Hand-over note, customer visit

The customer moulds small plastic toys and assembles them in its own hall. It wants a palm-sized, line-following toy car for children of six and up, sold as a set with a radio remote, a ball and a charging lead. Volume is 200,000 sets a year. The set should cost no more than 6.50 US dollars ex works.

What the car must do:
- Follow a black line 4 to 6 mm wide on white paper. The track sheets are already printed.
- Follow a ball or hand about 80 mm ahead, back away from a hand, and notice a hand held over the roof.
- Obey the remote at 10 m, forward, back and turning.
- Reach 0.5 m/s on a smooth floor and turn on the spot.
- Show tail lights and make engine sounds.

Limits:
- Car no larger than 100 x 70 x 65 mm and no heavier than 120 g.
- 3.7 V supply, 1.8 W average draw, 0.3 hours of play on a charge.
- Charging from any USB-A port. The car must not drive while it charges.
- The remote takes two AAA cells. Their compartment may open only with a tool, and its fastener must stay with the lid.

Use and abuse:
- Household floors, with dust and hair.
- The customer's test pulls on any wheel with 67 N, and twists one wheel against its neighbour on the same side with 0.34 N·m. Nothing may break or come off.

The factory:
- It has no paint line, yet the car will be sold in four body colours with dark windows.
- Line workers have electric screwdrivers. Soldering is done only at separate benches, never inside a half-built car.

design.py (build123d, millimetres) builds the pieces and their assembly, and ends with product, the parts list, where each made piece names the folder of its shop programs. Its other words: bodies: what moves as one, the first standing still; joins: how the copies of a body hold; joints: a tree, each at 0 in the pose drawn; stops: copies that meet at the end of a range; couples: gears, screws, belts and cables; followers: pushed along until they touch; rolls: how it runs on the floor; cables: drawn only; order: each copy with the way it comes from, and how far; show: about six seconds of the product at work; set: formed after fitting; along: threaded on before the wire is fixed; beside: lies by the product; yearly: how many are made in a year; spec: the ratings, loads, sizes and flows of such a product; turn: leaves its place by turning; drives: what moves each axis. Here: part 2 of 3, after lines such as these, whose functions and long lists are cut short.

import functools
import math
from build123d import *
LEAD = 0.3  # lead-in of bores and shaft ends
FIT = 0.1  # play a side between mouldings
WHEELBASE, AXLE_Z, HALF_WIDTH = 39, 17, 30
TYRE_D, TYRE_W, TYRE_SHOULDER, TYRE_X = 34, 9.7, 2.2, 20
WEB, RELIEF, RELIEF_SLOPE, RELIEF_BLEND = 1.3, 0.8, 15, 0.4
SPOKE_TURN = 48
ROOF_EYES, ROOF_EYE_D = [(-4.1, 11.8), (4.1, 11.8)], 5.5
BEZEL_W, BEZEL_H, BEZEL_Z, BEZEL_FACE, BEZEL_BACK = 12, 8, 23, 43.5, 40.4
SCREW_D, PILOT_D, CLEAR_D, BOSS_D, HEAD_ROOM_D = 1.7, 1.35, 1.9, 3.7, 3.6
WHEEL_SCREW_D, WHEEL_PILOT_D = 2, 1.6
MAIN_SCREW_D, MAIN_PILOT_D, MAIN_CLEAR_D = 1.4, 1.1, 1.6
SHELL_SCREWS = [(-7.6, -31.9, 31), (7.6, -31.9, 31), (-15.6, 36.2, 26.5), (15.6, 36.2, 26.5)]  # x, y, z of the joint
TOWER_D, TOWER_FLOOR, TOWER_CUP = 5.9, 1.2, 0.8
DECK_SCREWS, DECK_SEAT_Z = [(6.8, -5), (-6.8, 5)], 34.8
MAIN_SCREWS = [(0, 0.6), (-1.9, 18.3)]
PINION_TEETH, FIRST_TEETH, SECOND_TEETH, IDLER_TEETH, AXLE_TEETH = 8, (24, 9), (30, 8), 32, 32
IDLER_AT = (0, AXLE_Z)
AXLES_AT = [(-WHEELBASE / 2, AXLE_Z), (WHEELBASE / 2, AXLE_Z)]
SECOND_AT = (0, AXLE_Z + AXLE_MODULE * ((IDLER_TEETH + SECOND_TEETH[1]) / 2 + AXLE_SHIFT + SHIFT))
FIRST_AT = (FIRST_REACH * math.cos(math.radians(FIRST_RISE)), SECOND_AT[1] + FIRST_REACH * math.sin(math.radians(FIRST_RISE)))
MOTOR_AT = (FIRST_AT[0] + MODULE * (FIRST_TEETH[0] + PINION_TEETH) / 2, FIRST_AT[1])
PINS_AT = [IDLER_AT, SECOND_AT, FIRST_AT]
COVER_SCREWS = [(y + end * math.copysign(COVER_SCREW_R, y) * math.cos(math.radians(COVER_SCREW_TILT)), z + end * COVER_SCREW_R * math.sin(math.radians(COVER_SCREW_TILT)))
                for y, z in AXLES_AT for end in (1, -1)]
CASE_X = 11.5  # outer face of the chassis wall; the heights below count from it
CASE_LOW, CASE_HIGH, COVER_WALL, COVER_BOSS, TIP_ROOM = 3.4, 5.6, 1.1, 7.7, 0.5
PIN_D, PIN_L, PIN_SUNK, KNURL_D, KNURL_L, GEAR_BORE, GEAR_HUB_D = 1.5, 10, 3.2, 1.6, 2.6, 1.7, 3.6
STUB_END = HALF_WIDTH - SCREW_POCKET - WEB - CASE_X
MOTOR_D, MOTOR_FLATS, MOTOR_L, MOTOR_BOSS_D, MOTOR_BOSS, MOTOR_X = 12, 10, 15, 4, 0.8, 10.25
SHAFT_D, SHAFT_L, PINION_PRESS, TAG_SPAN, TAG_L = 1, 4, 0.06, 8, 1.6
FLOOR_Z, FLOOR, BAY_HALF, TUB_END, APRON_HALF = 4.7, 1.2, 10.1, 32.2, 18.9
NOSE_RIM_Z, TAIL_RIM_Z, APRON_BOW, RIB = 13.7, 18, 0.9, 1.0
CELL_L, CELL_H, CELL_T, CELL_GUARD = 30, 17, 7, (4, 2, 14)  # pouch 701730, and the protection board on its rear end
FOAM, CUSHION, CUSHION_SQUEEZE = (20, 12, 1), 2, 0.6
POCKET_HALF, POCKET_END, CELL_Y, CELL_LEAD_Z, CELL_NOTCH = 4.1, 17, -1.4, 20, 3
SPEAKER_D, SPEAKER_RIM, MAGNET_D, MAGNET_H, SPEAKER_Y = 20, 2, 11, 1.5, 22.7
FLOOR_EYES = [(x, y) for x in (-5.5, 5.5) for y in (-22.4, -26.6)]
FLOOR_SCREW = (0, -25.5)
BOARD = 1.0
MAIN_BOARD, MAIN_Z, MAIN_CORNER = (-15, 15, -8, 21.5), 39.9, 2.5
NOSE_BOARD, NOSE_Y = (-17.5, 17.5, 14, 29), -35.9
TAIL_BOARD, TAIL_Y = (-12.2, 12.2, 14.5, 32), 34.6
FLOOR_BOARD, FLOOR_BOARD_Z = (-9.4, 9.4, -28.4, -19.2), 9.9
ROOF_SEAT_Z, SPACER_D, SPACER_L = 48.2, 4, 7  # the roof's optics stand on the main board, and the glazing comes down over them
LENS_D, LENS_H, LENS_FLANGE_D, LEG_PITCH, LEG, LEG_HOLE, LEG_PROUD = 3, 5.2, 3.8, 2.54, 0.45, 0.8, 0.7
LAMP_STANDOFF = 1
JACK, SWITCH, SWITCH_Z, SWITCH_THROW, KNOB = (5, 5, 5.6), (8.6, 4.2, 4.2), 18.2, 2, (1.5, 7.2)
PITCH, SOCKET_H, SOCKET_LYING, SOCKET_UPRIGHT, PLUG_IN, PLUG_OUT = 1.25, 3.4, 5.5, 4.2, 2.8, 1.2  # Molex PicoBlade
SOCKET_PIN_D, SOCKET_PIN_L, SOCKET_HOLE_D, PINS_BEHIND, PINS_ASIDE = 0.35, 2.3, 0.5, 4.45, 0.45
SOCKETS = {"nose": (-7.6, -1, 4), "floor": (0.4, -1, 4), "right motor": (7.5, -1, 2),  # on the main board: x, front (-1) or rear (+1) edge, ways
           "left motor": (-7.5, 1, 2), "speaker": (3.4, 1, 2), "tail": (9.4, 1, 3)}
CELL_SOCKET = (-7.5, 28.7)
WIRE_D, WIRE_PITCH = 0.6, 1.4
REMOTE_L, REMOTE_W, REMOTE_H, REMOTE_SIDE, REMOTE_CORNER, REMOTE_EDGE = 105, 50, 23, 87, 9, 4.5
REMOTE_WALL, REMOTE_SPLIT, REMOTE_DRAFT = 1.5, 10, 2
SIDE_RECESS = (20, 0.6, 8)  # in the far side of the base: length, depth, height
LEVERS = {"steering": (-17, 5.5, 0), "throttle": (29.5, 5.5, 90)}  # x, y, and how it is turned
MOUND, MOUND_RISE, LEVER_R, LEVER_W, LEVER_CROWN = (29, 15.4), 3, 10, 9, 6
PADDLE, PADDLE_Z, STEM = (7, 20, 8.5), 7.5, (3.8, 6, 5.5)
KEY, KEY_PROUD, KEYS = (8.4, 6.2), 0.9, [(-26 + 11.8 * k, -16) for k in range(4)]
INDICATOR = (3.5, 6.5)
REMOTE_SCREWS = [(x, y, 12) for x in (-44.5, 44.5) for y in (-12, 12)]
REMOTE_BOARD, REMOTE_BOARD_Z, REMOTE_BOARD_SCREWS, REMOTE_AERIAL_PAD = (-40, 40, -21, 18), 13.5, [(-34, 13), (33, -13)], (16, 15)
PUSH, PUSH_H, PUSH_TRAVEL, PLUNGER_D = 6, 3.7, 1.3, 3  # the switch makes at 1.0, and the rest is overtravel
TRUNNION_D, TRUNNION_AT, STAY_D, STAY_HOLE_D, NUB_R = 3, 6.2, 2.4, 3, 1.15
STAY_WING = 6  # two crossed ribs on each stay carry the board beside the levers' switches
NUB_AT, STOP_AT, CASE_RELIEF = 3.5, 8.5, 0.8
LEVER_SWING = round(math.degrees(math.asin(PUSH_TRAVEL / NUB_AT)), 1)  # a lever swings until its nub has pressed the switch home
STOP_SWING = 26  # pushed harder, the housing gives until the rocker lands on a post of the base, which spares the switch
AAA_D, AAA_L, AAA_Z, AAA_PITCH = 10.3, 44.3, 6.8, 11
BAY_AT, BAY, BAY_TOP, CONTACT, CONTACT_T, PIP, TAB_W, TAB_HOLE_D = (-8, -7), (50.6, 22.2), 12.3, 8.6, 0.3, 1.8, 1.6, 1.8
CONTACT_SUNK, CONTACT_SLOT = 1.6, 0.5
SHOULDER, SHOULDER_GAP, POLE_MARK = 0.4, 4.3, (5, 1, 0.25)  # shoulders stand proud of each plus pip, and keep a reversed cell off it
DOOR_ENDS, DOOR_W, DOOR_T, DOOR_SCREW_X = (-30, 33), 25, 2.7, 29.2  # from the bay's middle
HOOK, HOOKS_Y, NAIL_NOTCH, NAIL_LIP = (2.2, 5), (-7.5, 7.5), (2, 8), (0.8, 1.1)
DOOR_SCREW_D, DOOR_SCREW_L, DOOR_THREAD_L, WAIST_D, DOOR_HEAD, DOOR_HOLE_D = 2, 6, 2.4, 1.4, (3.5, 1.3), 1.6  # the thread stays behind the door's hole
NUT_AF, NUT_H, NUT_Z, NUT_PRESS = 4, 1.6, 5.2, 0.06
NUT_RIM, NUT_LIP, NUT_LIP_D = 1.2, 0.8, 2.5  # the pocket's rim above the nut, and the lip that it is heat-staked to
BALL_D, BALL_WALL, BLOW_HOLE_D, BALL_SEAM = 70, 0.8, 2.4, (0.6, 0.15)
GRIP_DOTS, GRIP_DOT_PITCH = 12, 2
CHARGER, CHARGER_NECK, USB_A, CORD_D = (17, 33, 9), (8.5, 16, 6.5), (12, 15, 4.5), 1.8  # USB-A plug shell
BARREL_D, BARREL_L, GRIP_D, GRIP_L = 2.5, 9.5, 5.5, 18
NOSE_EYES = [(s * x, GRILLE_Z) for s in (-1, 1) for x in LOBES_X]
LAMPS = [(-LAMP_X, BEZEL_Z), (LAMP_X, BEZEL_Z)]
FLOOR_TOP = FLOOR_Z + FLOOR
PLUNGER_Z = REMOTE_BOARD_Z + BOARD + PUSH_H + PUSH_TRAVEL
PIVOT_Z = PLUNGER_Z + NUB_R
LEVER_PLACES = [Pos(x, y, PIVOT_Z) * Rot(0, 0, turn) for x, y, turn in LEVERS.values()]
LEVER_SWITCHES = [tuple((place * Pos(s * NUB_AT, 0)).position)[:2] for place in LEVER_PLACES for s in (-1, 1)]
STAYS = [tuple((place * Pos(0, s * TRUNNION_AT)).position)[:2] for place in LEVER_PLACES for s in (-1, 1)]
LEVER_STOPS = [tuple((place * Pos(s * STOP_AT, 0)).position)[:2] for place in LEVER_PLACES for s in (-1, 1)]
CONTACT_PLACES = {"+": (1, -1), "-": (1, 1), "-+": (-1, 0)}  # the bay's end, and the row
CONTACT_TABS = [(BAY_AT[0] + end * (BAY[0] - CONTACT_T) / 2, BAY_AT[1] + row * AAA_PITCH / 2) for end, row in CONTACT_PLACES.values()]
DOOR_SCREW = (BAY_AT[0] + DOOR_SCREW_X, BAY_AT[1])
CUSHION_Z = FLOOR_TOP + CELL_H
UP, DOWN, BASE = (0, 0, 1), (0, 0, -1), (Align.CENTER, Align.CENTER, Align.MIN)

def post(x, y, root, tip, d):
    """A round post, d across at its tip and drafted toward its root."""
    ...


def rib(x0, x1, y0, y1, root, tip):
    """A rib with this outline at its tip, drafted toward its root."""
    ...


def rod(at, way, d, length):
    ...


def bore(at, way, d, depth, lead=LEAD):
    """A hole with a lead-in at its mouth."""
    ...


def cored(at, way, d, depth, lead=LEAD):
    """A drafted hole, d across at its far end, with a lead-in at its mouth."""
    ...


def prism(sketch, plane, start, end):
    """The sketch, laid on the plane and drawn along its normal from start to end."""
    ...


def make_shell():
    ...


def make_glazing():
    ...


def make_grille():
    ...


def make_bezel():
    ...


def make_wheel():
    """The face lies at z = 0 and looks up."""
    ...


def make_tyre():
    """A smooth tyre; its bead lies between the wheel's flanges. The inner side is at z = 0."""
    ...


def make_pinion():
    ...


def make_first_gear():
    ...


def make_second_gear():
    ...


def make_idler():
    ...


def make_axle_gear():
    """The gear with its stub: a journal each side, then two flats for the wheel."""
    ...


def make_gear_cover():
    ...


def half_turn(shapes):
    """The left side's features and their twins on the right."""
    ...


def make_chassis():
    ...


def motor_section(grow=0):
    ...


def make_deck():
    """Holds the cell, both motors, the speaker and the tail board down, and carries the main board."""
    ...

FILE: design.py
# ---------------------------------------------------------------- remote and ball
def remote_half(end, inset=0):
    """The outside of the remote from its seam to that end (0 or REMOTE_H); with an inset, the room in it."""
    x, y = REMOTE_SIDE / 2, REMOTE_W / 2
    with BuildSketch() as plan:
        with BuildLine():
            for s in (-1, 1):
                ThreePointArc((s * x, -s * y), (s * REMOTE_L / 2, 0), (s * x, s * y))
                Line((s * x, s * y), (-s * x, s * y))
        make_face()
        fillet(plan.vertices(), REMOTE_CORNER)
        if inset:
            offset(amount=-inset)
    seam = Plane((0, 0, REMOTE_SPLIT), x_dir=(1, 0, 0), z_dir=UP if end else DOWN)
    with BuildPart() as half:
        extrude(seam * plan.face(), abs(end - REMOTE_SPLIT) - inset, taper=REMOTE_DRAFT)
        fillet(half.edges().group_by(Axis.Z)[-1 if end else 0], REMOTE_EDGE - inset)
    return half.part


def remote_top_room():
    """The room in the upper half, with the openings and the forks that the levers rock in."""
    inner, fork = REMOTE_H - REMOTE_WALL, TRUNNION_D / 2 + FIT
    opening = rib(-LEVER_R - 0.2, LEVER_R + 0.2, -LEVER_W / 2 - FIT, LEVER_W / 2 + FIT, -3, LEVER_CROWN)
    cheeks = [rib(-4, 4, s * LEVER_W / 2, s * (MOUND[1] / 2 - 0.1), inner - PIVOT_Z + 0.5, -1.2) for s in (-1, 1)]
    notch = rod((0, -MOUND[1] / 2, 0), (0, 1, 0), 2 * fork, MOUND[1]).fuse(Solid.make_box(2 * fork, MOUND[1], 3, Plane((-fork, -MOUND[1] / 2, -3))))
    with BuildPart() as room:
        add(remote_half(REMOTE_H, REMOTE_WALL))
        add([post(x, y, REMOTE_H, z, BOSS_D) - cored((x, y, z), UP, PILOT_D - 0.05, 8, 0.2) for x, y, z in REMOTE_SCREWS], mode=Mode.SUBTRACT)
        add([place * cheek for place in LEVER_PLACES for cheek in cheeks], mode=Mode.SUBTRACT)
        add([place * cut for place in LEVER_PLACES for cut in (opening, notch)])
        with BuildSketch(Plane.XY.offset(inner - 1)):
            with Locations(*KEYS):
                RectangleRounded(KEY[0] + 2 * FIT, KEY[1] + 2 * FIT, 1.3)
            with Locations(INDICATOR):
                Circle(LENS_D / 2 + FIT)
        extrude(amount=REMOTE_WALL + 1)
    return room.part


def remote_top_outside():
    with BuildSketch() as side:
        with BuildLine():
            ThreePointArc((-MOUND[0] / 2, 0), (0, MOUND_RISE), (MOUND[0] / 2, 0))
            Line((-MOUND[0] / 2, 0), (MOUND[0] / 2, 0))
        make_face()
    mound = Pos(0, 0, REMOTE_H - PIVOT_Z) * prism(side.sketch, Plane.XZ, -MOUND[1] / 2, MOUND[1] / 2)
    with BuildPart() as top:
        add(remote_half(REMOTE_H))
        add([place * mound for place in LEVER_PLACES])
    return top.part


def make_remote_top():
    with BuildPart() as top:
        add(remote_top_outside())
        add(remote_top_room(), mode=Mode.SUBTRACT)
    return top.part


def block_at(at, size, grow, root, tip):
    return rib(at[0] - size[0] / 2 - grow, at[0] + size[0] / 2 + grow, at[1] - size[1] / 2 - grow, at[1] + size[1] / 2 + grow, root, tip)


def door_outline(grow, root, tip):
    return rib(BAY_AT[0] + DOOR_ENDS[0] - grow, BAY_AT[0] + DOOR_ENDS[1] + grow, BAY_AT[1] - DOOR_W / 2 - grow, BAY_AT[1] + DOOR_W / 2 + grow, root, tip)


def nail_notch(grow, root, tip):
    return block_at((BAY_AT[0] + DOOR_ENDS[1], BAY_AT[1]), (2 * NAIL_NOTCH[0], NAIL_NOTCH[1]), grow, root, tip)


def remote_hollows():
    """What is open to the remote's back: the cells' bay with the slots for their contacts, the door's seat and the screws' wells."""
    x, y = BAY_AT
    sunk = CONTACT_T + PIP + SHOULDER
    with BuildPart() as hollows:
        add(block_at(BAY_AT, (BAY[0] - 2 * CONTACT_SUNK, BAY[1]), 0, 0, BAY_TOP))
        for end in (-1, 1):  # the shoulders at each cell's plus end, and the marks of its poles
            row = y - end * AAA_PITCH / 2
            add(block_at((x + end * (BAY[0] / 2 - sunk / 2), row - end), (sunk, AAA_PITCH + 1), 0, BAY_TOP, DOOR_T), mode=Mode.SUBTRACT)
            for side, size in ((end, POLE_MARK[:2]), (end, POLE_MARK[1::-1]), (-end, POLE_MARK[:2])):
                add(block_at((x + side * AAA_L / 3, row), size, 0, BAY_TOP, BAY_TOP + POLE_MARK[2]))
            add(block_at((x + end * (BAY[0] / 2 - sunk), row), (2 * sunk, SHOULDER_GAP), 0, 0, BAY_TOP))
            add(block_at((x - end * (BAY[0] / 2 - CONTACT_SUNK), row), (2 * CONTACT_SUNK, CONTACT - 1.8), 0, 0, BAY_TOP))
        for poles, (end, row) in CONTACT_PLACES.items():  # a slot for each contact, which is pushed up it
            add(block_at((x + end * (BAY[0] - CONTACT_SLOT) / 2, y + row * AAA_PITCH / 2), (CONTACT_SLOT, CONTACT + AAA_PITCH * (len(poles) - 1) + FIT), 0, 0, BAY_TOP))
        add([door_outline(FIT, 0, DOOR_T), nail_notch(0, 0, DOOR_T)])
        add(bore((*DOOR_SCREW, DOOR_T), UP, DOOR_SCREW_D + 3 * FIT, NUT_Z - DOOR_T, 0.2))
        add([post(x, y, 0, z - TOWER_FLOOR, HEAD_ROOM_D) for x, y, z in REMOTE_SCREWS])
    return hollows.solids()


def make_remote_base(blank=False):
    """The blank is the base as moulded, before the rim of the nut's pocket is staked over the nut."""
    with BuildPart() as base:
        add(remote_half(0))
        add(remote_half(0, REMOTE_WALL), mode=Mode.SUBTRACT)
        add(block_at((0, REMOTE_W / 2), (SIDE_RECESS[0], 2 * SIDE_RECESS[1]), 0, 0, SIDE_RECESS[2]), mode=Mode.SUBTRACT)
        add([block_at(BAY_AT, BAY, FLOOR, 1, REMOTE_BOARD_Z), door_outline(FIT + FLOOR, 1, DOOR_T + FLOOR), nail_notch(FLOOR, 1, DOOR_T + FLOOR)])
        add(post(*DOOR_SCREW, 1, nut_top := NUT_Z + NUT_H + (NUT_RIM if blank else NUT_LIP), NUT_AF + 2.8))
        add([post(x, y, 1, z + TOWER_CUP, TOWER_D) for x, y, z in REMOTE_SCREWS])
        add([post(*at, 1, REMOTE_BOARD_Z, BOSS_D) for at in REMOTE_BOARD_SCREWS])
        add([post(*at, 1, PIVOT_Z - TRUNNION_D / 2 - FIT, STAY_D) for at in STAYS])
        # the levers' overload stops, whose tops slope as the rockers that land on them
        stop = post(STOP_AT, 0, 1 - PIVOT_Z, 0, STAY_D).split(Plane.XY.rotated((0, STOP_SWING, 0)), Keep.BOTTOM)
        add([place * end for place in LEVER_PLACES for end in half_turn([stop])])
        add([block_at(at, size, 0, 1, REMOTE_BOARD_Z) for at in STAYS + LEVER_STOPS for size in ((RIB, STAY_WING), (STAY_WING, RIB))])
        add(remote_hollows(), mode=Mode.SUBTRACT)
        add([block_at(at, (RIB, TAB_W + 0.8), 0, REMOTE_BOARD_Z, BAY_TOP) for at in CONTACT_TABS], mode=Mode.SUBTRACT)
        # windows for the door's hooks, and the nut's pocket
        add([block_at((BAY_AT[0] + DOOR_ENDS[0] - 0.6, BAY_AT[1] + y), HOOK, 2 * FIT, DOOR_T + FLOOR, REMOTE_WALL) for y in HOOKS_Y], mode=Mode.SUBTRACT)
        with BuildSketch(Plane((*DOOR_SCREW, NUT_Z))):
            RegularPolygon((NUT_AF - NUT_PRESS) / 2, 6, major_radius=False, rotation=90)
        if blank:
            extrude(amount=NUT_H + NUT_RIM, mode=Mode.SUBTRACT)
            add(Solid.make_cone(NUT_AF / 2 + 0.5, NUT_AF / 2 - 0.1, 0.6, Plane((*DOOR_SCREW, nut_top), z_dir=DOWN)), mode=Mode.SUBTRACT)
        else:
            extrude(amount=NUT_H, mode=Mode.SUBTRACT)
            add(rod((*DOOR_SCREW, nut_top), DOWN, NUT_LIP_D, NUT_LIP), mode=Mode.SUBTRACT)
        add([cored((*at, REMOTE_BOARD_Z), DOWN, PILOT_D - 0.1, 9, 0.2) for at in REMOTE_BOARD_SCREWS], mode=Mode.SUBTRACT)
        for x, y, z in REMOTE_SCREWS:
            add([rod((x, y, 0), UP, CLEAR_D, z), bore((x, y, z + TOWER_CUP), DOWN, BOSS_D + 2 * FIT, TOWER_CUP, 0.2)], mode=Mode.SUBTRACT)
    return base.part


def door_hollows():
    """The tray under the cells, and the step behind the lip that a nail lifts."""
    return [Solid.make_box(length, width, DOOR_T, Plane((x - length / 2, -width / 2, z))) for x, z, length, width in (
        (0, AAA_Z - AAA_D / 2 - 2 * FIT, BAY[0] - 2 * CONTACT_SUNK, BAY[1]), (DOOR_ENDS[1], NAIL_LIP[1], 2 * NAIL_LIP[0], NAIL_NOTCH[1]))]


def make_door():
    """Two hooks at one end and a captive screw at the other; the origin is the bay's middle."""
    with BuildPart() as door:
        with Locations((sum(DOOR_ENDS) / 2, 0)):
            Box(DOOR_ENDS[1] - DOOR_ENDS[0], DOOR_W, DOOR_T, align=BASE)
        with Locations(*[(DOOR_ENDS[0], y, DOOR_T) for y in HOOKS_Y]):
            Box(*HOOK, DOOR_T - REMOTE_WALL - FIT, align=(Align.MAX, Align.CENTER, Align.MAX))
        chamfer(door.edges().group_by(Axis.X)[0].group_by(Axis.Z)[0], LEAD)
        add(door_hollows(), mode=Mode.SUBTRACT)
        add([rod((DOOR_SCREW_X, 0, 0), UP, DOOR_HOLE_D, DOOR_T), bore((DOOR_SCREW_X, 0, 0), UP, DOOR_HEAD[0] + 4 * FIT, DOOR_T - FLOOR)], mode=Mode.SUBTRACT)
    return door.part


def lever_side(inset=0):
    """The lever's rocker, seen along its trunnions."""
    with BuildSketch() as side:
        Circle(LEVER_R - inset)
        with Locations((0, LEVER_CROWN - 2 * LEVER_R)):
            Circle(2 * LEVER_R - inset, mode=Mode.INTERSECT)
    return prism(side.sketch, Plane.XZ, -LEVER_W, LEVER_W)


def lever_pockets():
    """Four hollows under the rocker, and a relief over each switch's case."""
    hollows = [lever_side(FLOOR) & rib(end * (TRUNNION_D / 2 + FIT), end * (LEVER_R - 1.6), s * RIB, s * (LEVER_W / 2 - FLOOR - FIT), 0, LEVER_CROWN) for end in (-1, 1) for s in (-1, 1)]
    return hollows + [rib(end * (NUB_AT + NUB_R + 0.3), end * (STOP_AT - 1), -LEVER_W, LEVER_W, 0, CASE_RELIEF) for end in (-1, 1)]


def make_lever():
    """Rocks about y; a nub each side of the axis stands on a switch."""
    with BuildPart() as lever:
        add(lever_side() & rib(-LEVER_R - 1, LEVER_R + 1, FIT - LEVER_W / 2, LEVER_W / 2 - FIT, 0, LEVER_CROWN + 1))
        add(block_at((0, 0), STEM, 0, 2, PADDLE_Z + STEM[2]))
        add(rod((0, 0.3 - MOUND[1] / 2, 0), (0, 1, 0), TRUNNION_D, MOUND[1] - 0.6))
        add([rod((s * NUB_AT, -0.8, 0), (0, 1, 0), 2 * NUB_R, 1.6) for s in (-1, 1)])
        add(lever_pockets(), mode=Mode.SUBTRACT)
    return lever.part


def paddle_hollows():
    """The socket for the lever's stem, and a core each side of it."""
    return [block_at((0, 0), STEM, 0.03, 0, STEM[2]), *(block_at((0, s * 6.2), (3.4, 3.6), 0, 0, STEM[2]) for s in (-1, 1))]


def make_paddle():
    with BuildPart() as paddle:
        with BuildSketch():
            RectangleRounded(*PADDLE[:2], 3.2)
        extrude(amount=PADDLE[2], taper=REMOTE_DRAFT)
        fillet(paddle.edges().group_by(Axis.Z)[-1], 2.7)
        add(paddle_hollows(), mode=Mode.SUBTRACT)
    return paddle.part


def make_key():
    """Its foot, at z = 0, stands on the switch; its flange lies under the housing."""
    under = REMOTE_H - REMOTE_WALL - PLUNGER_Z
    with BuildPart() as key:
        Cylinder(PLUNGER_D / 2 + 0.7, under, align=BASE)
        with BuildSketch(Plane.XY.offset(under)):
            RectangleRounded(KEY[0] + 1.6, KEY[1] + 1.6, 1.2)
        extrude(amount=-RIB)
        with BuildSketch(Plane.XY.offset(under)):
            RectangleRounded(*KEY, 1.2)
        extrude(amount=REMOTE_WALL + KEY_PROUD)
        fillet(key.edges().group_by(Axis.Z)[-1], LEAD)
        Cylinder(0.8, under + 0.4, align=BASE, mode=Mode.SUBTRACT)
    return key.part


def ball_outside():
    """A sphere with the fine seam that the mould's parting leaves."""
    radius, half = BALL_D / 2, BALL_SEAM[0] / 2
    foot = math.sqrt(radius ** 2 - half ** 2)
    with BuildPart() as ball:
        with BuildSketch():
            with BuildLine():
                RadiusArc((-radius, 0), (-half, foot), radius)
                Polyline((-half, foot), (0, radius + BALL_SEAM[1]), (half, foot))
                RadiusArc((half, foot), (radius, 0), radius)
                Line((radius, 0), (-radius, 0))
            make_face()
        revolve(axis=Axis.X)
    return ball.part


def make_ball():
    with BuildPart() as ball:
        add(ball_outside())
        Sphere(BALL_D / 2 - BALL_WALL, mode=Mode.SUBTRACT)
        Cylinder(BLOW_HOLE_D / 2, BALL_D, align=BASE, mode=Mode.SUBTRACT)  # the blow pin's hole
    return ball.part


# ---------------------------------------------------------------- boards
def bare_board(sizes, screws=(), lenses=(), upright=False, corner=1, holes=()):
    x0, x1, y0, y1 = sizes
    with BuildPart() as board:
        with BuildSketch():
            with Locations(((x0 + x1) / 2, (y0 + y1) / 2)):
                RectangleRounded(x1 - x0, y1 - y0, corner)
            for at, d in [*((at, CLEAR_D) for at in screws), *holes]:
                with Locations(at):
                    Circle(d / 2, mode=Mode.SUBTRACT)
            for at in lenses:
                with Locations(at):
                    with GridLocations(LEG_PITCH, LEG_PITCH, 1 if upright else 2, 2 if upright else 1):
                        Circle(LEG_HOLE / 2, mode=Mode.SUBTRACT)
        extrude(amount=BOARD)
    return board.part


def pin_holes(x, y, ways):
    return [((x + (k - (ways - 1) / 2) * PITCH, y), SOCKET_HOLE_D) for k in range(ways)]


def make_main_board():
    pins = [hole for x, edge, ways in SOCKETS.values() for hole in pin_holes(x, MAIN_BOARD[2 + (edge > 0)] - edge * PINS_BEHIND, ways)]
    return bare_board(MAIN_BOARD, lenses=ROOF_EYES, corner=MAIN_CORNER, holes=[*((at, MAIN_CLEAR_D) for at in MAIN_SCREWS), *pins])


def make_nose_board():
    return bare_board(NOSE_BOARD, lenses=NOSE_EYES, upright=True)


def make_tail_board():
    return bare_board(TAIL_BOARD, lenses=LAMPS, upright=True, holes=pin_holes(CELL_SOCKET[0], CELL_SOCKET[1] - PINS_ASIDE, 2))


def make_floor_board():
    return bare_board(FLOOR_BOARD, [FLOOR_SCREW], FLOOR_EYES)


def make_remote_board():
    return bare_board(REMOTE_BOARD, REMOTE_BOARD_SCREWS, [INDICATOR], corner=MAIN_CORNER, holes=[*((at, STAY_HOLE_D) for at in STAYS + LEVER_STOPS), *((at, TAB_HOLE_D) for at in CONTACT_TABS)])


# ---------------------------------------------------------------- bought parts
def make_screw(d, length):
    """Pan-head tapping screw with a cross recess."""
    head, high = 1.9 * d, 0.83 * d
    with BuildPart() as screw:
        with BuildSketch(Plane.XZ) as section:
            Polygon((0, -length), (0.1 * d, -length), (d / 2, 0.8 * d - length), (d / 2, 0), (head / 2, 0), (head / 2, high), (0, high), align=None)
            fillet(section.vertices().group_by(Axis.X)[-1].sort_by(Axis.Y)[-1], 0.4 * d)
        revolve(axis=Axis.Z)
        with BuildSketch(Plane.XY.offset(high)):
            Rectangle(1.1 * d, 0.25 * d)
            Rectangle(0.25 * d, 1.1 * d)
        extrude(amount=-0.5 * d, mode=Mode.SUBTRACT)
    return screw.part


def make_door_screw():
    """Captive M2 screw with a cross recess. Only the tip of its waisted shank is threaded; it forms its way through the door's hole once, and stays behind it."""
    (head, high), thread = DOOR_HEAD, DOOR_THREAD_L - DOOR_SCREW_L
    with BuildPart() as screw:
        with BuildSketch(Plane.XZ) as section:
            Polygon((0, -DOOR_SCREW_L), (WAIST_D / 2, -DOOR_SCREW_L), (DOOR_SCREW_D / 2, LEAD - DOOR_SCREW_L), (DOOR_SCREW_D / 2, thread), (WAIST_D / 2, thread), (WAIST_D / 2, 0),
                    (head / 2, 0), (head / 2, high), (0, high), align=None)
            fillet(section.vertices().group_by(Axis.X)[-1].sort_by(Axis.Y)[-1], 0.6)
        revolve(axis=Axis.Z)
        with BuildSketch(Plane.XY.offset(high)):
            Rectangle(2, 0.5)
            Rectangle(0.5, 2)
        extrude(amount=-0.8, mode=Mode.SUBTRACT)
    return screw.part


def make_nut():
    with BuildPart() as nut:
        with BuildSketch():
            RegularPolygon(NUT_AF / 2, 6, major_radius=False)
            Circle(DOOR_SCREW_D / 2, mode=Mode.SUBTRACT)
        extrude(amount=NUT_H)
    return nut.part


def make_pin():
    with BuildPart() as pin:
        Cylinder(PIN_D / 2, PIN_L, align=BASE)
        Cylinder(KNURL_D / 2, KNURL_L, align=BASE)
        chamfer([pin.edges().filter_by(GeomType.CIRCLE).sort_by(Axis.Z)[end] for end in (0, -1)], 0.15)
    return pin.part


def make_motor():
    """The front face lies at z = 0; can, magnets and brushes are one solid."""
    with BuildPart() as motor:
        extrude(motor_section(), -MOTOR_L)
        add(rod((0, 0, -MOTOR_L - MOTOR_BOSS), UP, MOTOR_BOSS_D, MOTOR_L + 2 * MOTOR_BOSS))
        with Locations((-TAG_SPAN / 2, 0, -MOTOR_L - TAG_L), (TAG_SPAN / 2, 0, -MOTOR_L - TAG_L)):
            Box(0.3, 1.4, TAG_L, align=BASE)
        add(rod((0, 0, -MOTOR_L), UP, SHAFT_D + 0.06, MOTOR_L + MOTOR_BOSS), mode=Mode.SUBTRACT)
    return motor.part


def make_motor_shaft():
    with BuildPart() as shaft:
        add(rod((0, 0, FIT - MOTOR_L), UP, SHAFT_D, MOTOR_L + SHAFT_L - FIT))
        chamfer(shaft.edges().sort_by(Axis.Z)[-1], 0.1)
    return shaft.part


def make_capacitor():
    """A ceramic bead whose legs reach the motor's two tags."""
    with BuildPart() as capacitor:
        Box(3, 2.4, 1.2)
        fillet(capacitor.edges(), 0.5)
        add(rod((0.15 - TAG_SPAN / 2, 0, 0.5), (1, 0, 0), 0.4, TAG_SPAN - 0.3))
    return capacitor.part


def make_lens(standoff=0):
    """A 3 mm leaded emitter, receiver or lamp; the board's face is at z = 0."""
    with BuildPart() as lens:
        add(rod((0, 0, standoff), UP, LENS_D, LENS_H))
        fillet(lens.edges().sort_by(Axis.Z)[-1], LENS_D / 2 - 0.05)
        add(rod((0, 0, standoff), UP, LENS_FLANGE_D, 1))
        add([rod((s * LEG_PITCH / 2, 0, standoff), DOWN, LEG + 0.15, standoff + BOARD + LEG_PROUD) for s in (-1, 1)])
    return lens.part


def make_spacer():
    with BuildPart() as spacer:
        with BuildSketch():
            Circle(SPACER_D / 2)
            with GridLocations(LEG_PITCH, 0, 2, 1):
                Circle(LEG_HOLE / 2, mode=Mode.SUBTRACT)
        extrude(amount=SPACER_L)
    return spacer.part


def make_cell():
    with BuildPart() as cell:
        Box(CELL_T, CELL_L, CELL_H, align=BASE)
        fillet(cell.edges(), 1.2)
        with Locations((0, CELL_L / 2, CELL_H / 2)):
            Box(*CELL_GUARD, align=(Align.CENTER, Align.MIN, Align.CENTER))
    return cell.part


def make_cushion():
    with BuildPart() as cushion:
        Box(CELL_T, CELL_L, CUSHION, align=BASE)
    return cushion.part


def make_foam():
    with BuildPart() as pad:
        Box(FOAM[2], *FOAM[:2])
    return pad.part


def make_speaker():
    """The cone's side lies at z = 0."""
    with BuildPart() as speaker:
        with BuildSketch(Plane.XZ):
            Polygon((0, 0.4), (3, 0.9), (SPEAKER_D / 2 - 1.2, 0.3), (SPEAKER_D / 2 - 1.2, 0), (SPEAKER_D / 2, 0), (SPEAKER_D / 2, SPEAKER_RIM), (MAGNET_D / 2, SPEAKER_RIM),
                    (MAGNET_D / 2, SPEAKER_RIM + MAGNET_H), (0, SPEAKER_RIM + MAGNET_H), align=None)
        revolve(axis=Axis.Z)
        with Locations((0, 7.5, SPEAKER_RIM)):
            Box(7, 2, 0.4, align=BASE)
    return speaker.part


def make_jack():
    with BuildPart() as jack:
        Box(*JACK, align=BASE)
        add(bore((0, 0, JACK[2]), DOWN, 2.7, JACK[2] - 0.6) - rod((0, 0, 0), UP, 0.65, JACK[2] - 0.8), mode=Mode.SUBTRACT)
    return jack.part


def make_switch():
    with BuildPart() as switch:
        Box(*SWITCH, align=BASE)
        with Locations((0, 0, SWITCH[2] / 2)):
            Box(3 + SWITCH_THROW, 2, 2.6, mode=Mode.SUBTRACT)
            Box(KNOB[0] + SWITCH_THROW + 0.2, SWITCH[1], KNOB[0] + 0.1, align=(Align.CENTER, Align.MIN, Align.CENTER), mode=Mode.SUBTRACT)
    return switch.part


def make_switch_knob():
    with BuildPart() as knob:
        Box(3, 1.9, 2.5)
        Box(KNOB[0], KNOB[1] + SWITCH[1] / 2, KNOB[0], align=(Align.CENTER, Align.MIN, Align.CENTER))
    return knob.part


def plug_section(ways, grow=0):
    """A plug's outline with the key that lets it in one way only."""
    with BuildSketch() as section:
        Rectangle((ways - 1) * PITCH + 1.8 + 2 * grow, SOCKET_H - 1.2 + 2 * grow)
        with Locations((0, SOCKET_H / 2 - 0.6)):
            Rectangle(0.8 + 2 * grow, 0.6 + 2 * grow)
    return section.sketch


def make_socket(ways, lying=True):
    """The mouth lies at z = 0 and looks up."""
    pins, way = ((-SOCKET_H / 2, -PINS_BEHIND), (0, -1, 0)) if lying else ((-PINS_ASIDE, -SOCKET_UPRIGHT), DOWN)
    with BuildPart() as socket:
        Box((ways - 1) * PITCH + 3, SOCKET_H, SOCKET_LYING if lying else SOCKET_UPRIGHT, align=(Align.CENTER, Align.CENTER, Align.MAX))
        extrude(plug_section(ways, -0.02), -PLUG_IN, mode=Mode.SUBTRACT)
        add([rod(((k - (ways - 1) / 2) * PITCH, *pins), way, SOCKET_PIN_D, SOCKET_PIN_L) for k in range(ways)])
    return socket.part


def make_plug(ways):
    with BuildPart() as plug:
        extrude(plug_section(ways), -PLUG_IN)
        Box((ways - 1) * PITCH + 2.8, SOCKET_H - 0.8, PLUG_OUT, align=BASE)
    return plug.part


def make_push_switch():
    with BuildPart() as case:
        Box(PUSH, PUSH, PUSH_H, align=BASE)
        add(rod((0, 0, PUSH_H), DOWN, PLUNGER_D + FIT, 3.1), mode=Mode.SUBTRACT)
    return case.part


def make_plunger():
    with BuildPart() as plunger:
        add(rod((0, 0, PUSH_H + PUSH_TRAVEL), DOWN, PLUNGER_D, 3.1))
    return plunger.part


def make_aaa_cell():
    with BuildPart() as cell:
        Cylinder(AAA_D / 2, AAA_L - 1.2, align=BASE)
        chamfer(cell.edges().filter_by(GeomType.CIRCLE), 0.4)
        Cylinder(1.85, AAA_L, align=BASE)
    return cell.part


def make_contact(poles):
    """A plate on the bay's end wall, with a pip (+) or a conical spring (-) for each cell, and a tab that is soldered into the board. z points into the bay, y up."""
    spring = BAY[0] - AAA_L - 2 * CONTACT_T - PIP
    with BuildPart() as contact:
        with BuildSketch():
            with Locations((0, BAY_TOP - AAA_Z)):
                Rectangle(CONTACT + AAA_PITCH * (len(poles) - 1), BAY_TOP - DOOR_T - FIT, align=(Align.CENTER, Align.MAX))
            Rectangle(TAB_W, REMOTE_BOARD_Z + BOARD + LEG_PROUD - AAA_Z, align=(Align.CENTER, Align.MIN))
        extrude(amount=CONTACT_T)
        for k, pole in enumerate(poles):
            with Locations(((k - (len(poles) - 1) / 2) * AAA_PITCH, 0, CONTACT_T)):
                if pole == "+":
                    Cone(2, 1.3, PIP, align=BASE)
                    Cone(1.7, 1, PIP - CONTACT_T, align=BASE, mode=Mode.SUBTRACT)
                else:
                    Cone(3, 1.8, spring + 0.3, align=BASE)
                    Cone(2.5, 1.3, spring + 0.3, align=BASE, mode=Mode.SUBTRACT)
    return contact.part

def make_charger():
    """The plug looks toward -y."""
    (width, length, height), (neck, neck_length, neck_height) = CHARGER, CHARGER_NECK
    with BuildPart() as charger:
        with BuildSketch(Plane.XY.offset(-height / 2)):
            Polygon((-width / 2 + 2, 0), (width / 2 - 2, 0), (width / 2, 2), (width / 2, length), (neck / 2, length + 6), (-neck / 2, length + 2), (-width / 2, length - 2), (-width / 2, 2), align=None)
        extrude(amount=height)
        chamfer(charger.edges().filter_by(Plane.XY), 1.2)
        with BuildSketch(Plane.XZ.offset(-length)):
            RectangleRounded(neck, neck_height, 1.5)
        extrude(amount=-neck_length, taper=2)
        with Locations((-width / 8, length / 2, height / 2)):
            with GridLocations(0, GRIP_DOT_PITCH, 1, GRIP_DOTS):
                Box(GRIP_DOT_PITCH, GRIP_DOT_PITCH / 2, 2 * LEAD, mode=Mode.SUBTRACT)
    return charger.part


def make_usb_shell():
    width, length, height = USB_A
    with BuildPart() as shell:
        Box(width, length, height, align=(Align.CENTER, Align.MAX, Align.CENTER))
        with Locations((0, -length, 0.9)):
            Box(width - 0.6, 18, 2.1, mode=Mode.SUBTRACT)
        with Locations(*[(x, y, height / 2) for x in (-2.5, 2.5) for y in (-3.5, -9)]):
            Box(2.2, 2, 1, mode=Mode.SUBTRACT)
    return shell.part


def make_barrel_grip():
    with BuildPart() as grip:
        Cone(GRIP_D / 2 - 0.5, GRIP_D / 2, GRIP_L, align=BASE)
        for k in (1, 2, 3):  # grooves of the strain relief
            add(rod((0, 0, 2 * k - 0.5), UP, GRIP_D, 0.8) - rod((0, 0, 0), UP, GRIP_D - 2, GRIP_L), mode=Mode.SUBTRACT)
    return grip.part


def make_barrel():
    with BuildPart() as barrel:
        add(rod((0, 0, GRIP_L), UP, BARREL_D, BARREL_L))
        add(rod((0, 0, GRIP_L + 2), UP, 0.7, BARREL_L), mode=Mode.SUBTRACT)
    return barrel.part


# ---------------------------------------------------------------- where things stand
LEFT, RIGHT = Location(), Rot(0, 0, 180)
SIDES = {"left": LEFT, "right": RIGHT}


def on_wall(side, at, out=0, turn=0):
    """A place on that side's gear case; z points outward."""
    return side * Plane.YZ.location * Pos(*at, CASE_X + out) * Rot(0, 0, turn)


def meshed(turn, teeth, at, mate_teeth, mate_at):
    """How the mate stands, so that its gap takes a tooth of this gear."""
    line = math.degrees(math.atan2(mate_at[1] - at[1], mate_at[0] - at[0]))
    return line + 180 - 180 / mate_teeth - (turn - line) * teeth / mate_teeth


IDLER_TURN = meshed(SPOKE_TURN, AXLE_TEETH, AXLES_AT[0], IDLER_TEETH, IDLER_AT)
AXLE_TURNS = [SPOKE_TURN, SPOKE_TURN + (meshed(IDLER_TURN, IDLER_TEETH, IDLER_AT, AXLE_TEETH, AXLES_AT[1]) - SPOKE_TURN) % (360 / AXLE_TEETH)]
SECOND_TURN = meshed(IDLER_TURN, IDLER_TEETH, IDLER_AT, SECOND_TEETH[1], SECOND_AT)
FIRST_TURN = meshed(SECOND_TURN, SECOND_TEETH[0], SECOND_AT, FIRST_TEETH[1], FIRST_AT)
PINION_TURN = meshed(FIRST_TURN, FIRST_TEETH[0], FIRST_AT, PINION_TEETH, MOTOR_AT)
CORNERS = [(side, at, turn) for side in SIDES.values() for at, turn in zip(AXLES_AT, AXLE_TURNS)]  # left front, left rear, right rear, right front

ON_NOSE = Pos(0, NOSE_Y, 0) * Rot(90, 0, 0)  # its parts look forward
ON_TAIL = Pos(0, TAIL_Y, 0) * Rot(90, 0, 0)  # its upper side looks forward, jack, switch and lamps hang behind
FLIP = Rot(180, 0, 0)
MOUTH_Z = MAIN_Z + BOARD + SOCKET_H / 2
MOUTHS = {name: Pos(x, MAIN_BOARD[2 + (edge > 0)], MOUTH_Z) * Rot(0, 0, 90 + 90 * edge) * Rot(90, 0, 0) for name, (x, edge, _) in SOCKETS.items()}
MOUTHS["cell"] = ON_TAIL * Pos(*CELL_SOCKET, BOARD + SOCKET_UPRIGHT)

REMOTE, BALL = Pos(-84, -90, 0), Pos(-66, 82, BALL_D / 2) * Rot(-150, 25, 0)
LEAD_AT = Pos(46, -72, 0) * Rot(0, 0, -33)  # the charging lead lies along its y
IN_CHARGER, IN_BARREL = LEAD_AT * Pos(0, 0, CHARGER[2] / 2), LEAD_AT * Pos(0, 138, GRIP_D / 2) * Rot(-90, 0, 0)
PUSH_PLACES = [REMOTE * Pos(*at, REMOTE_BOARD_Z + BOARD) for at in LEVER_SWITCHES + KEYS]


def in_bay(end, row):
    """A place on that end wall (-1, +1) of the cells' bay, in that row (-1, 0, +1); z points into the bay."""
    return REMOTE * Plane((BAY_AT[0] + end * BAY[0] / 2, BAY_AT[1] + row * AAA_PITCH / 2, AAA_Z), x_dir=(0, -end, 0), z_dir=(-end, 0, 0)).location


if __name__ == "__main__":
    wheel, tyre, axle_gear, idler, first, second, pinion = make_wheel(), make_tyre(), make_axle_gear(), make_idler(), make_first_gear(), make_second_gear(), make_pinion()
    cover, motor, shaft, capacitor, pin, foam = make_gear_cover(), make_motor(), make_motor_shaft(), make_capacitor(), make_pin(), make_foam()
    screw, main_screw, wheel_screw = make_screw(SCREW_D, 5), make_screw(MAIN_SCREW_D, 4), make_screw(WHEEL_SCREW_D, 6)
    lens, lamp, spacer, motor_socket, small_plug = make_lens(), make_lens(LAMP_STANDOFF), make_spacer(), make_socket(2), make_plug(2)
    eyes = [*(ON_NOSE * Pos(*at, BOARD) * Rot(0, 0, 90) for at in NOSE_EYES), *(Pos(*at, FLOOR_BOARD_Z) * FLIP for at in FLOOR_EYES)]
    roof_eyes = [Pos(*at, MAIN_Z + BOARD) for at in ROOF_EYES]
    screws = [*(on_wall(side, at, CASE_LOW + COVER_WALL) for side in SIDES.values() for at in COVER_SCREWS), *(Pos(*at, DECK_SEAT_Z + FLOOR) for at in DECK_SCREWS),
              Pos(*FLOOR_SCREW, FLOOR_BOARD_Z + BOARD), *(Pos(x, y, z - TOWER_FLOOR) * FLIP for x, y, z in SHELL_SCREWS)]
    screws += [REMOTE * Pos(x, y, z - TOWER_FLOOR) * FLIP for x, y, z in REMOTE_SCREWS]
    screws += [REMOTE * Pos(*at, REMOTE_BOARD_Z + BOARD) for at in REMOTE_BOARD_SCREWS]
    lever, paddle, key, push_switch, plunger, aaa_cell = make_lever(), make_paddle(), make_key(), make_push_switch(), make_plunger(), make_aaa_cell()
    assembly = Compound(children=[
        Location() * make_chassis(),  # Chassis-1
        Location() * make_shell(),  # Shell-1
        Location() * make_glazing(),  # Glazing-1
        Location() * make_grille(),  # Grille-1
        Location() * make_bezel(),  # Tail bezel-1
        Location() * make_deck(),  # Deck-1
        *[on_wall(side, (0, 0)) * cover for side in SIDES.values()],  # Gear cover
        *[on_wall(side, at, HALF_WIDTH - CASE_X, turn) * wheel for side, at, turn in CORNERS],  # Wheel
        *[on_wall(side, at, TYRE_X - CASE_X) * tyre for side, at, turn in CORNERS],  # Tyre
        *[on_wall(side, at, STUB_END + WEB, turn) * wheel_screw for side, at, turn in CORNERS],  # Wheel screw
        *[on_wall(side, at, 0, turn) * axle_gear for side, at, turn in CORNERS],  # Axle gear
        *[on_wall(side, IDLER_AT, 0, IDLER_TURN) * idler for side in SIDES.values()],  # Idler
        *[on_wall(side, SECOND_AT, 0, SECOND_TURN) * second for side in SIDES.values()],  # Second gear
        *[on_wall(side, FIRST_AT, 0, FIRST_TURN) * first for side in SIDES.values()],  # First gear
        *[on_wall(side, MOTOR_AT, 0, PINION_TURN) * pinion for side in SIDES.values()],  # Pinion
        *[on_wall(side, at, -PIN_SUNK) * pin for side in SIDES.values() for at in PINS_AT],  # Gear pin
        *[on_wall(side, MOTOR_AT, MOTOR_X - CASE_X) * motor for side in SIDES.values()],  # Motor
        *[on_wall(side, MOTOR_AT, MOTOR_X - CASE_X) * shaft for side in SIDES.values()],  # Motor shaft
        *[on_wall(side, MOTOR_AT, MOTOR_X - CASE_X - MOTOR_L - TAG_L - 0.2) * capacitor for side in SIDES.values()],  # Motor capacitor
        Pos(0, CELL_Y, FLOOR_TOP) * make_cell(),  # Cell-1
        Pos(0, CELL_Y, CUSHION_Z) * make_cushion(),  # Cell cushion-1
        *[Pos(s * (CELL_T + FOAM[2]) / 2, 0, FLOOR_TOP + CELL_H / 2) * foam for s in (-1, 1)],  # Foam pad
        Pos(0, SPEAKER_Y, FLOOR_TOP + SPEAKER_D / 2) * Rot(-90, 0, 0) * make_speaker(),  # Speaker-1
        Pos(0, 0, MAIN_Z) * make_main_board(),  # Main board-1
        ON_NOSE * make_nose_board(),  # Nose board-1
        ON_TAIL * make_tail_board(),  # Tail board-1
        Pos(0, 0, FLOOR_BOARD_Z) * make_floor_board(),  # Floor board-1
        *[place * lens for place in eyes[0::2]],  # Infrared emitter
        *[place * lens for place in eyes[1::2]],  # Infrared receiver
        roof_eyes[1] * make_lens(SPACER_L),  # Roof emitter-1
        roof_eyes[0] * make_lens(SPACER_L),  # Roof receiver-1
        *[place * spacer for place in roof_eyes],  # Lens spacer
        *[ON_TAIL * Pos(*at) * FLIP * Rot(0, 0, 90) * lamp for at in LAMPS],  # Tail lamp
        ON_TAIL * Pos(0, BEZEL_Z) * FLIP * make_jack(),  # Charging jack-1
        ON_TAIL * Pos(0, SWITCH_Z) * FLIP * make_switch(),  # Slide switch-1
        ON_TAIL * Pos(-SWITCH_THROW / 2, SWITCH_Z, -SWITCH[2] / 2) * FLIP * make_switch_knob(),  # Switch knob-1
        *[MOUTHS[name] * motor_socket for name in ("left motor", "right motor")],  # Motor socket
        MOUTHS["nose"] * make_socket(4),  # Nose socket-1
        MOUTHS["floor"] * make_socket(4),  # Floor socket-1
        MOUTHS["tail"] * make_socket(3),  # Tail socket-1
        MOUTHS["speaker"] * make_socket(2),  # Speaker socket-1
        MOUTHS["cell"] * make_socket(2, lying=False),  # Cell socket-1
        *[MOUTHS[name] * small_plug for name in ("left motor", "right motor", "cell")],  # Power plug
        MOUTHS["nose"] * make_plug(4),  # Nose plug-1
        MOUTHS["floor"] * make_plug(4),  # Floor plug-1
        MOUTHS["tail"] * make_plug(3),  # Tail plug-1
        MOUTHS["speaker"] * make_plug(2),  # Speaker plug-1
        *[place * screw for place in screws],  # Screw
        *[Pos(*at, MAIN_Z + BOARD) * main_screw for at in MAIN_SCREWS],  # Board screw
        REMOTE * make_remote_base(),  # Remote base-1
        REMOTE * make_remote_top(),  # Remote top-1
        REMOTE * Pos(*BAY_AT) * make_door(),  # Battery door-1
        REMOTE * Pos(*DOOR_SCREW, DOOR_T - FLOOR) * FLIP * make_door_screw(),  # Door screw-1
        REMOTE * Pos(*DOOR_SCREW, NUT_Z) * Rot(0, 0, 90) * make_nut(),  # Door nut-1
        REMOTE * Pos(0, 0, REMOTE_BOARD_Z) * make_remote_board(),  # Remote board-1
        *[REMOTE * place * lever for place in LEVER_PLACES],  # Lever
        *[REMOTE * place * Pos(0, 0, PADDLE_Z) * paddle for place in LEVER_PLACES],  # Paddle
        *[REMOTE * Pos(*at, PLUNGER_Z) * key for at in KEYS],  # Key
        *[place * push_switch for place in PUSH_PLACES],  # Push switch
        *[place * plunger for place in PUSH_PLACES],  # Plunger
        REMOTE * Pos(*INDICATOR, REMOTE_BOARD_Z + BOARD) * make_lens(REMOTE_H + 0.8 - LENS_H - REMOTE_BOARD_Z - BOARD),  # Indicator-1
        in_bay(*CONTACT_PLACES["+"]) * make_contact("+"),  # Plus contact-1
        in_bay(*CONTACT_PLACES["-"]) * make_contact("-"),  # Minus contact-1
        in_bay(*CONTACT_PLACES["-+"]) * make_contact("-+"),  # Bridge contact-1
        *[in_bay(s, -s) * Pos(0, 0, CONTACT_T + PIP + AAA_L) * FLIP * aaa_cell for s in (-1, 1)],  # AAA cell
        BALL * make_ball(),  # Ball-1
        IN_CHARGER * make_charger(),  # Charger-1
        IN_CHARGER * make_usb_shell(),  # USB plug-1
        IN_BARREL * make_barrel_grip(),  # Barrel grip-1
        IN_BARREL * make_barrel(),  # Barrel plug-1
    ])


# ---------------------------------------------------------------- the product
def copies(name, *numbers):
    return [f"{name}-{n}" for n in numbers]


def put(names, way=UP, travel=45):
    return {"put": [names] if isinstance(names, str) else names, "from": list(way), "travel": travel}


def group(name, first, *steps):
    return {"group": name, "steps": [{"put": [first] if isinstance(first, str) else first}, *steps]}


def lead(colours, start, start_way, bends, end, end_way, pitches=(WIRE_PITCH, PITCH)):
    """Wires that run side by side across x, from a row of pads to a plug."""
    cables = []
    for k, colour in enumerate(colours):
        first, last = ((k - (len(colours) - 1) / 2) * pitch for pitch in pitches)
        through = [["frame", [start[0] + first, *start[1:]], list(start_way)], *(["frame", [x + last, y, z], list(way)] for (x, y, z), way in bends), ["frame", [end[0] + last, *end[1:]], list(end_way)]]
        cables.append({"d": WIRE_D, "finish": f"{colour} plastic", "through": through})
    return cables


def wire(colour, *stations):
    return {"d": WIRE_D, "finish": f"{colour} plastic", "through": [["frame", list(at), list(way)] for at, way in stations]}


def laid(place, d, colour, *stations):
    """A cable whose stations count from that place."""
    return {**wire(colour, *(((place * Pos(*at)).position, (place * Pos(*way)).position - place.position) for at, way in stations)), "d": d}


def plug_end(name, pin=0):
    """Where a wire enters that plug, so many pitches from its middle."""
    return tuple((MOUTHS[name] * Pos(pin * PITCH, 0, PLUG_OUT)).position)


def moulded(folder, material, finish):
    return {"folder": folder, "material": material, "finish": finish}


def bought(name, finish, material, grams, **more):
    return {"bought": name, "finish": finish, "material": material, "grams": grams, **more}


FORE, AFT = (0, -1, 0), (0, 1, 0)
BLACK, WHITE, IVORY = "black plastic", "white plastic", "#efe9d6 plastic"
MOTOR = "brushed DC motor N20, 3.7 V, 18000 rpm, 0.4 A stalled, 1 mm knurled shaft"
SLIDE_SWITCH = "slide switch SK12D07, right-angle, 0.3 A 50 V"
PUSH_SWITCH = "push switch 6 x 6 x 5 with rubber dome and J-leads, makes at 1.0 of 1.3 mm travel, 3.5 N, 50 mA 12 V"
CHARGING_LEAD = "USB charging lead: 5 V USB-A plug housing a 4.2 V 80 mA lithium charger, 2.5 x 0.7 barrel plug"
RATIO = FIRST_TEETH[0] / PINION_TEETH * SECOND_TEETH[0] / FIRST_TEETH[1] * AXLE_TEETH / SECOND_TEETH[1]
# The motor gives 1.8 mN m an ampere over 0.035 A and stalls at 0.4 A, or a little less behind its bridge and shunt; the train passes 60%.
# The controller holds the drive to 90%, which keeps the average draw within 1.8 W.
TORQUE_PER_AMP, IDLE_A, RATED_A, STALL_A, EFFICIENCY, FREE_RPM, DRIVE_LIMIT = 0.0018, 0.035, 0.2, 0.35, 0.6, 18000, 0.9
TAG_X, TAG_TOP = MOTOR_X - MOTOR_L - TAG_L / 2, MOTOR_AT[1] + 0.7

bodies, joints, couples, drives, gear_joins, motor_steps, gear_steps, wheel_steps = {"frame": ["Chassis-1"]}, [], [], [], [], [], [], []
for n, (name, side) in enumerate(SIDES.items(), 1):
    out = (1 if name == "left" else -1, 0, 0)
    near, far = 2 * n - 1, 2 * n
    front, rear = (near, far) if name == "left" else (far, near)
    turning = {
        "front wheel": (AXLES_AT[front - near], [f"{piece}-{front}" for piece in ("Axle gear", "Wheel", "Tyre", "Wheel screw")]),
        "rear wheel": (AXLES_AT[rear - near], [f"{piece}-{rear}" for piece in ("Axle gear", "Wheel", "Tyre", "Wheel screw")]),
        "idler": (IDLER_AT, [f"Idler-{n}"]), "second gear": (SECOND_AT, [f"Second gear-{n}"]), "first gear": (FIRST_AT, [f"First gear-{n}"]),
        "rotor": (MOTOR_AT, [f"Pinion-{n}", f"Motor shaft-{n}"])}
    for part, (at, members) in turning.items():
        bodies[f"{name} {part}"] = members
        joints.append({"name": f"{name} {part}", "type": "hinge", "on": "frame", "moves": f"{name} {part}", "at": list(on_wall(side, at).position), "axis": [1, 0, 0]})
    for follower, driver, ratio in (("idler", "front wheel", AXLE_TEETH / IDLER_TEETH), ("rear wheel", "idler", IDLER_TEETH / AXLE_TEETH), ("second gear", "idler", IDLER_TEETH / SECOND_TEETH[1]),
                                    ("first gear", "second gear", SECOND_TEETH[0] / FIRST_TEETH[1]), ("rotor", "first gear", FIRST_TEETH[0] / PINION_TEETH)):
        couples.append({"follows": f"{name} {follower}", "drive": f"{name} {driver}", "ratio": -ratio, "between": [turning[follower][1][0], turning[driver][1][0]]})
    # one motor drives both wheels of its side through the idler; the drive is rated at the front wheel for the two
    drives.append({"joint": f"{name} front wheel", "by": [f"Motor-{n}", f"Motor shaft-{n}"], "speed": DRIVE_LIMIT * FREE_RPM * 6 / RATIO, "brake": False,
                   **{key: round((amps - IDLE_A) * TORQUE_PER_AMP * RATIO * EFFICIENCY, 4) for key, amps in (("rated", RATED_A), ("peak", DRIVE_LIMIT * STALL_A))}})
    pins = copies("Gear pin", 3 * n - 2, 3 * n - 1, 3 * n)
    gear_joins += [[f"Pinion-{n}", f"Motor shaft-{n}", "press"], [f"Motor capacitor-{n}", f"Motor-{n}", "solder"], *([pin, "Chassis-1", "press"] for pin in pins)]
    motor_steps += [put(pins, out, 15), group(f"{name} motor", [f"Motor-{n}", f"Motor shaft-{n}"], put(f"Pinion-{n}", out, 8), put(f"Motor capacitor-{n}", (-out[0], 0, 0), 8)), put(f"@{name} motor")]
    gear_steps += [*(put(gear, out, 20) for gear in (f"Idler-{n}", f"Axle gear-{near}", f"Axle gear-{far}", f"First gear-{n}", f"Second gear-{n}", f"Gear cover-{n}")), put(copies("Screw", *range(4 * n - 3, 4 * n + 1)), out, 15)]
    for k in (near, far):
        gear_joins.append([f"Tyre-{k}", f"Wheel-{k}", "snap"])  # stretched over the flange, it grips the seat
        wheel_steps += [group(f"wheel {k}", f"Wheel-{k}", put(f"Tyre-{k}", out, 15)), put(f"@wheel {k}", out, 20), put(f"Wheel screw-{k}", out, 15)]
bodies["switch knob"] = ["Switch knob-1"]
joints.append({"name": "power switch", "type": "slide", "on": "frame", "moves": "switch knob", "at": [-SWITCH_THROW / 2, TAIL_Y + SWITCH[2] / 2, SWITCH_Z], "axis": [1, 0, 0],
               "range": [0, SWITCH_THROW], "holds_by": ["Switch knob-1", "Slide switch-1"]})

# A hand moves the levers and keys, and the switches' own domes bring them back
stops, followers = [{"joint": "power switch", "at": at, "between": ["Switch knob-1", "Slide switch-1"]} for at in (0, SWITCH_THROW)], []
pressers = [f"Lever-{n}" for n in (1, 1, 2, 2)] + copies("Key", 1, 2, 3, 4)
for n, (name, place) in enumerate(zip(LEVERS, LEVER_PLACES), 1):
    bodies[name] = [f"Lever-{n}", f"Paddle-{n}"]
    joints.append({"name": name, "type": "hinge", "on": "frame", "moves": name, "at": list((REMOTE * place).position), "axis": list(place.y_axis.direction),
                   "range": [-LEVER_SWING, LEVER_SWING], "holds_by": "hand"})
    stops += [{"joint": name, "at": s * LEVER_SWING, "between": [f"Lever-{n}", f"Plunger-{2 * n - (s < 0)}"]} for s in (-1, 1)]
for n, (name, at) in enumerate(zip(("mode key", "demonstration key", "sound key", "power key"), KEYS), 1):
    bodies[name] = [f"Key-{n}"]
    joints.append({"name": name, "type": "slide", "on": "frame", "moves": name, "at": list((REMOTE * Pos(*at, REMOTE_H)).position), "axis": list(DOWN), "range": [0, PUSH_TRAVEL], "holds_by": "hand"})
    stops += [{"joint": name, "at": 0, "between": [f"Key-{n}", "Remote top-1"]}, {"joint": name, "at": PUSH_TRAVEL, "between": [f"Key-{n}", f"Push switch-{n + 4}"]}]
for n, (place, presser) in enumerate(zip(PUSH_PLACES, pressers), 1):
    bodies[f"plunger {n}"] = [f"Plunger-{n}"]
    joints.append({"name": f"plunger {n}", "type": "slide", "on": "frame", "moves": f"plunger {n}", "at": list(place.position), "axis": list(DOWN), "range": [0, PUSH_TRAVEL]})
    followers.append({"joint": f"plunger {n}", "between": [f"Plunger-{n}", presser], "toward": -1})
EIGHT = range(1, 9)
CONTACTS = ["Plus contact-1", "Minus contact-1", "Bridge contact-1"]
REMOTE_COPIES = ["Remote base-1", "Remote top-1", "Battery door-1", "Door screw-1", "Door nut-1", "Remote board-1", "Indicator-1", *CONTACTS, *copies("AAA cell", 1, 2), *copies("Lever", 1, 2), *copies("Paddle", 1, 2),
                 *copies("Key", 1, 2, 3, 4), *copies("Push switch", *EIGHT), *copies("Plunger", *EIGHT), *copies("Screw", *range(16, 22))]
LEAD_ENDS = [["Charger-1", "USB plug-1"], ["Barrel grip-1", "Barrel plug-1"]]

NOSE_OPTICS, FLOOR_OPTICS = (copies("Infrared emitter", *ns) + copies("Infrared receiver", *ns) for ns in ((1, 2), (3, 4)))
ROOF_OPTICS = ["Roof emitter-1", "Roof receiver-1"]
PLUGS = {"Power plug-1": "Motor socket-1", "Power plug-2": "Motor socket-2", "Power plug-3": "Cell socket-1", **{f"{name} plug-1": f"{name} socket-1" for name in ("Nose", "Floor", "Tail", "Speaker")}}
MAIN_SOCKETS = [socket for socket in PLUGS.values() if socket != "Cell socket-1"]
ON_BOARD = {"Nose board-1": NOSE_OPTICS, "Floor board-1": FLOOR_OPTICS,
            "Tail board-1": ["Tail lamp-1", "Tail lamp-2", "Charging jack-1", "Slide switch-1", "Cell socket-1"],
            "Main board-1": MAIN_SOCKETS + ROOF_OPTICS,
            "Remote board-1": ["Indicator-1", *CONTACTS, *copies("Push switch", *EIGHT)]}
DOOR_SWING = {"at": list((REMOTE * Pos(BAY_AT[0] + DOOR_ENDS[0], BAY_AT[1])).position), "axis": list(AFT), "angle": 12}
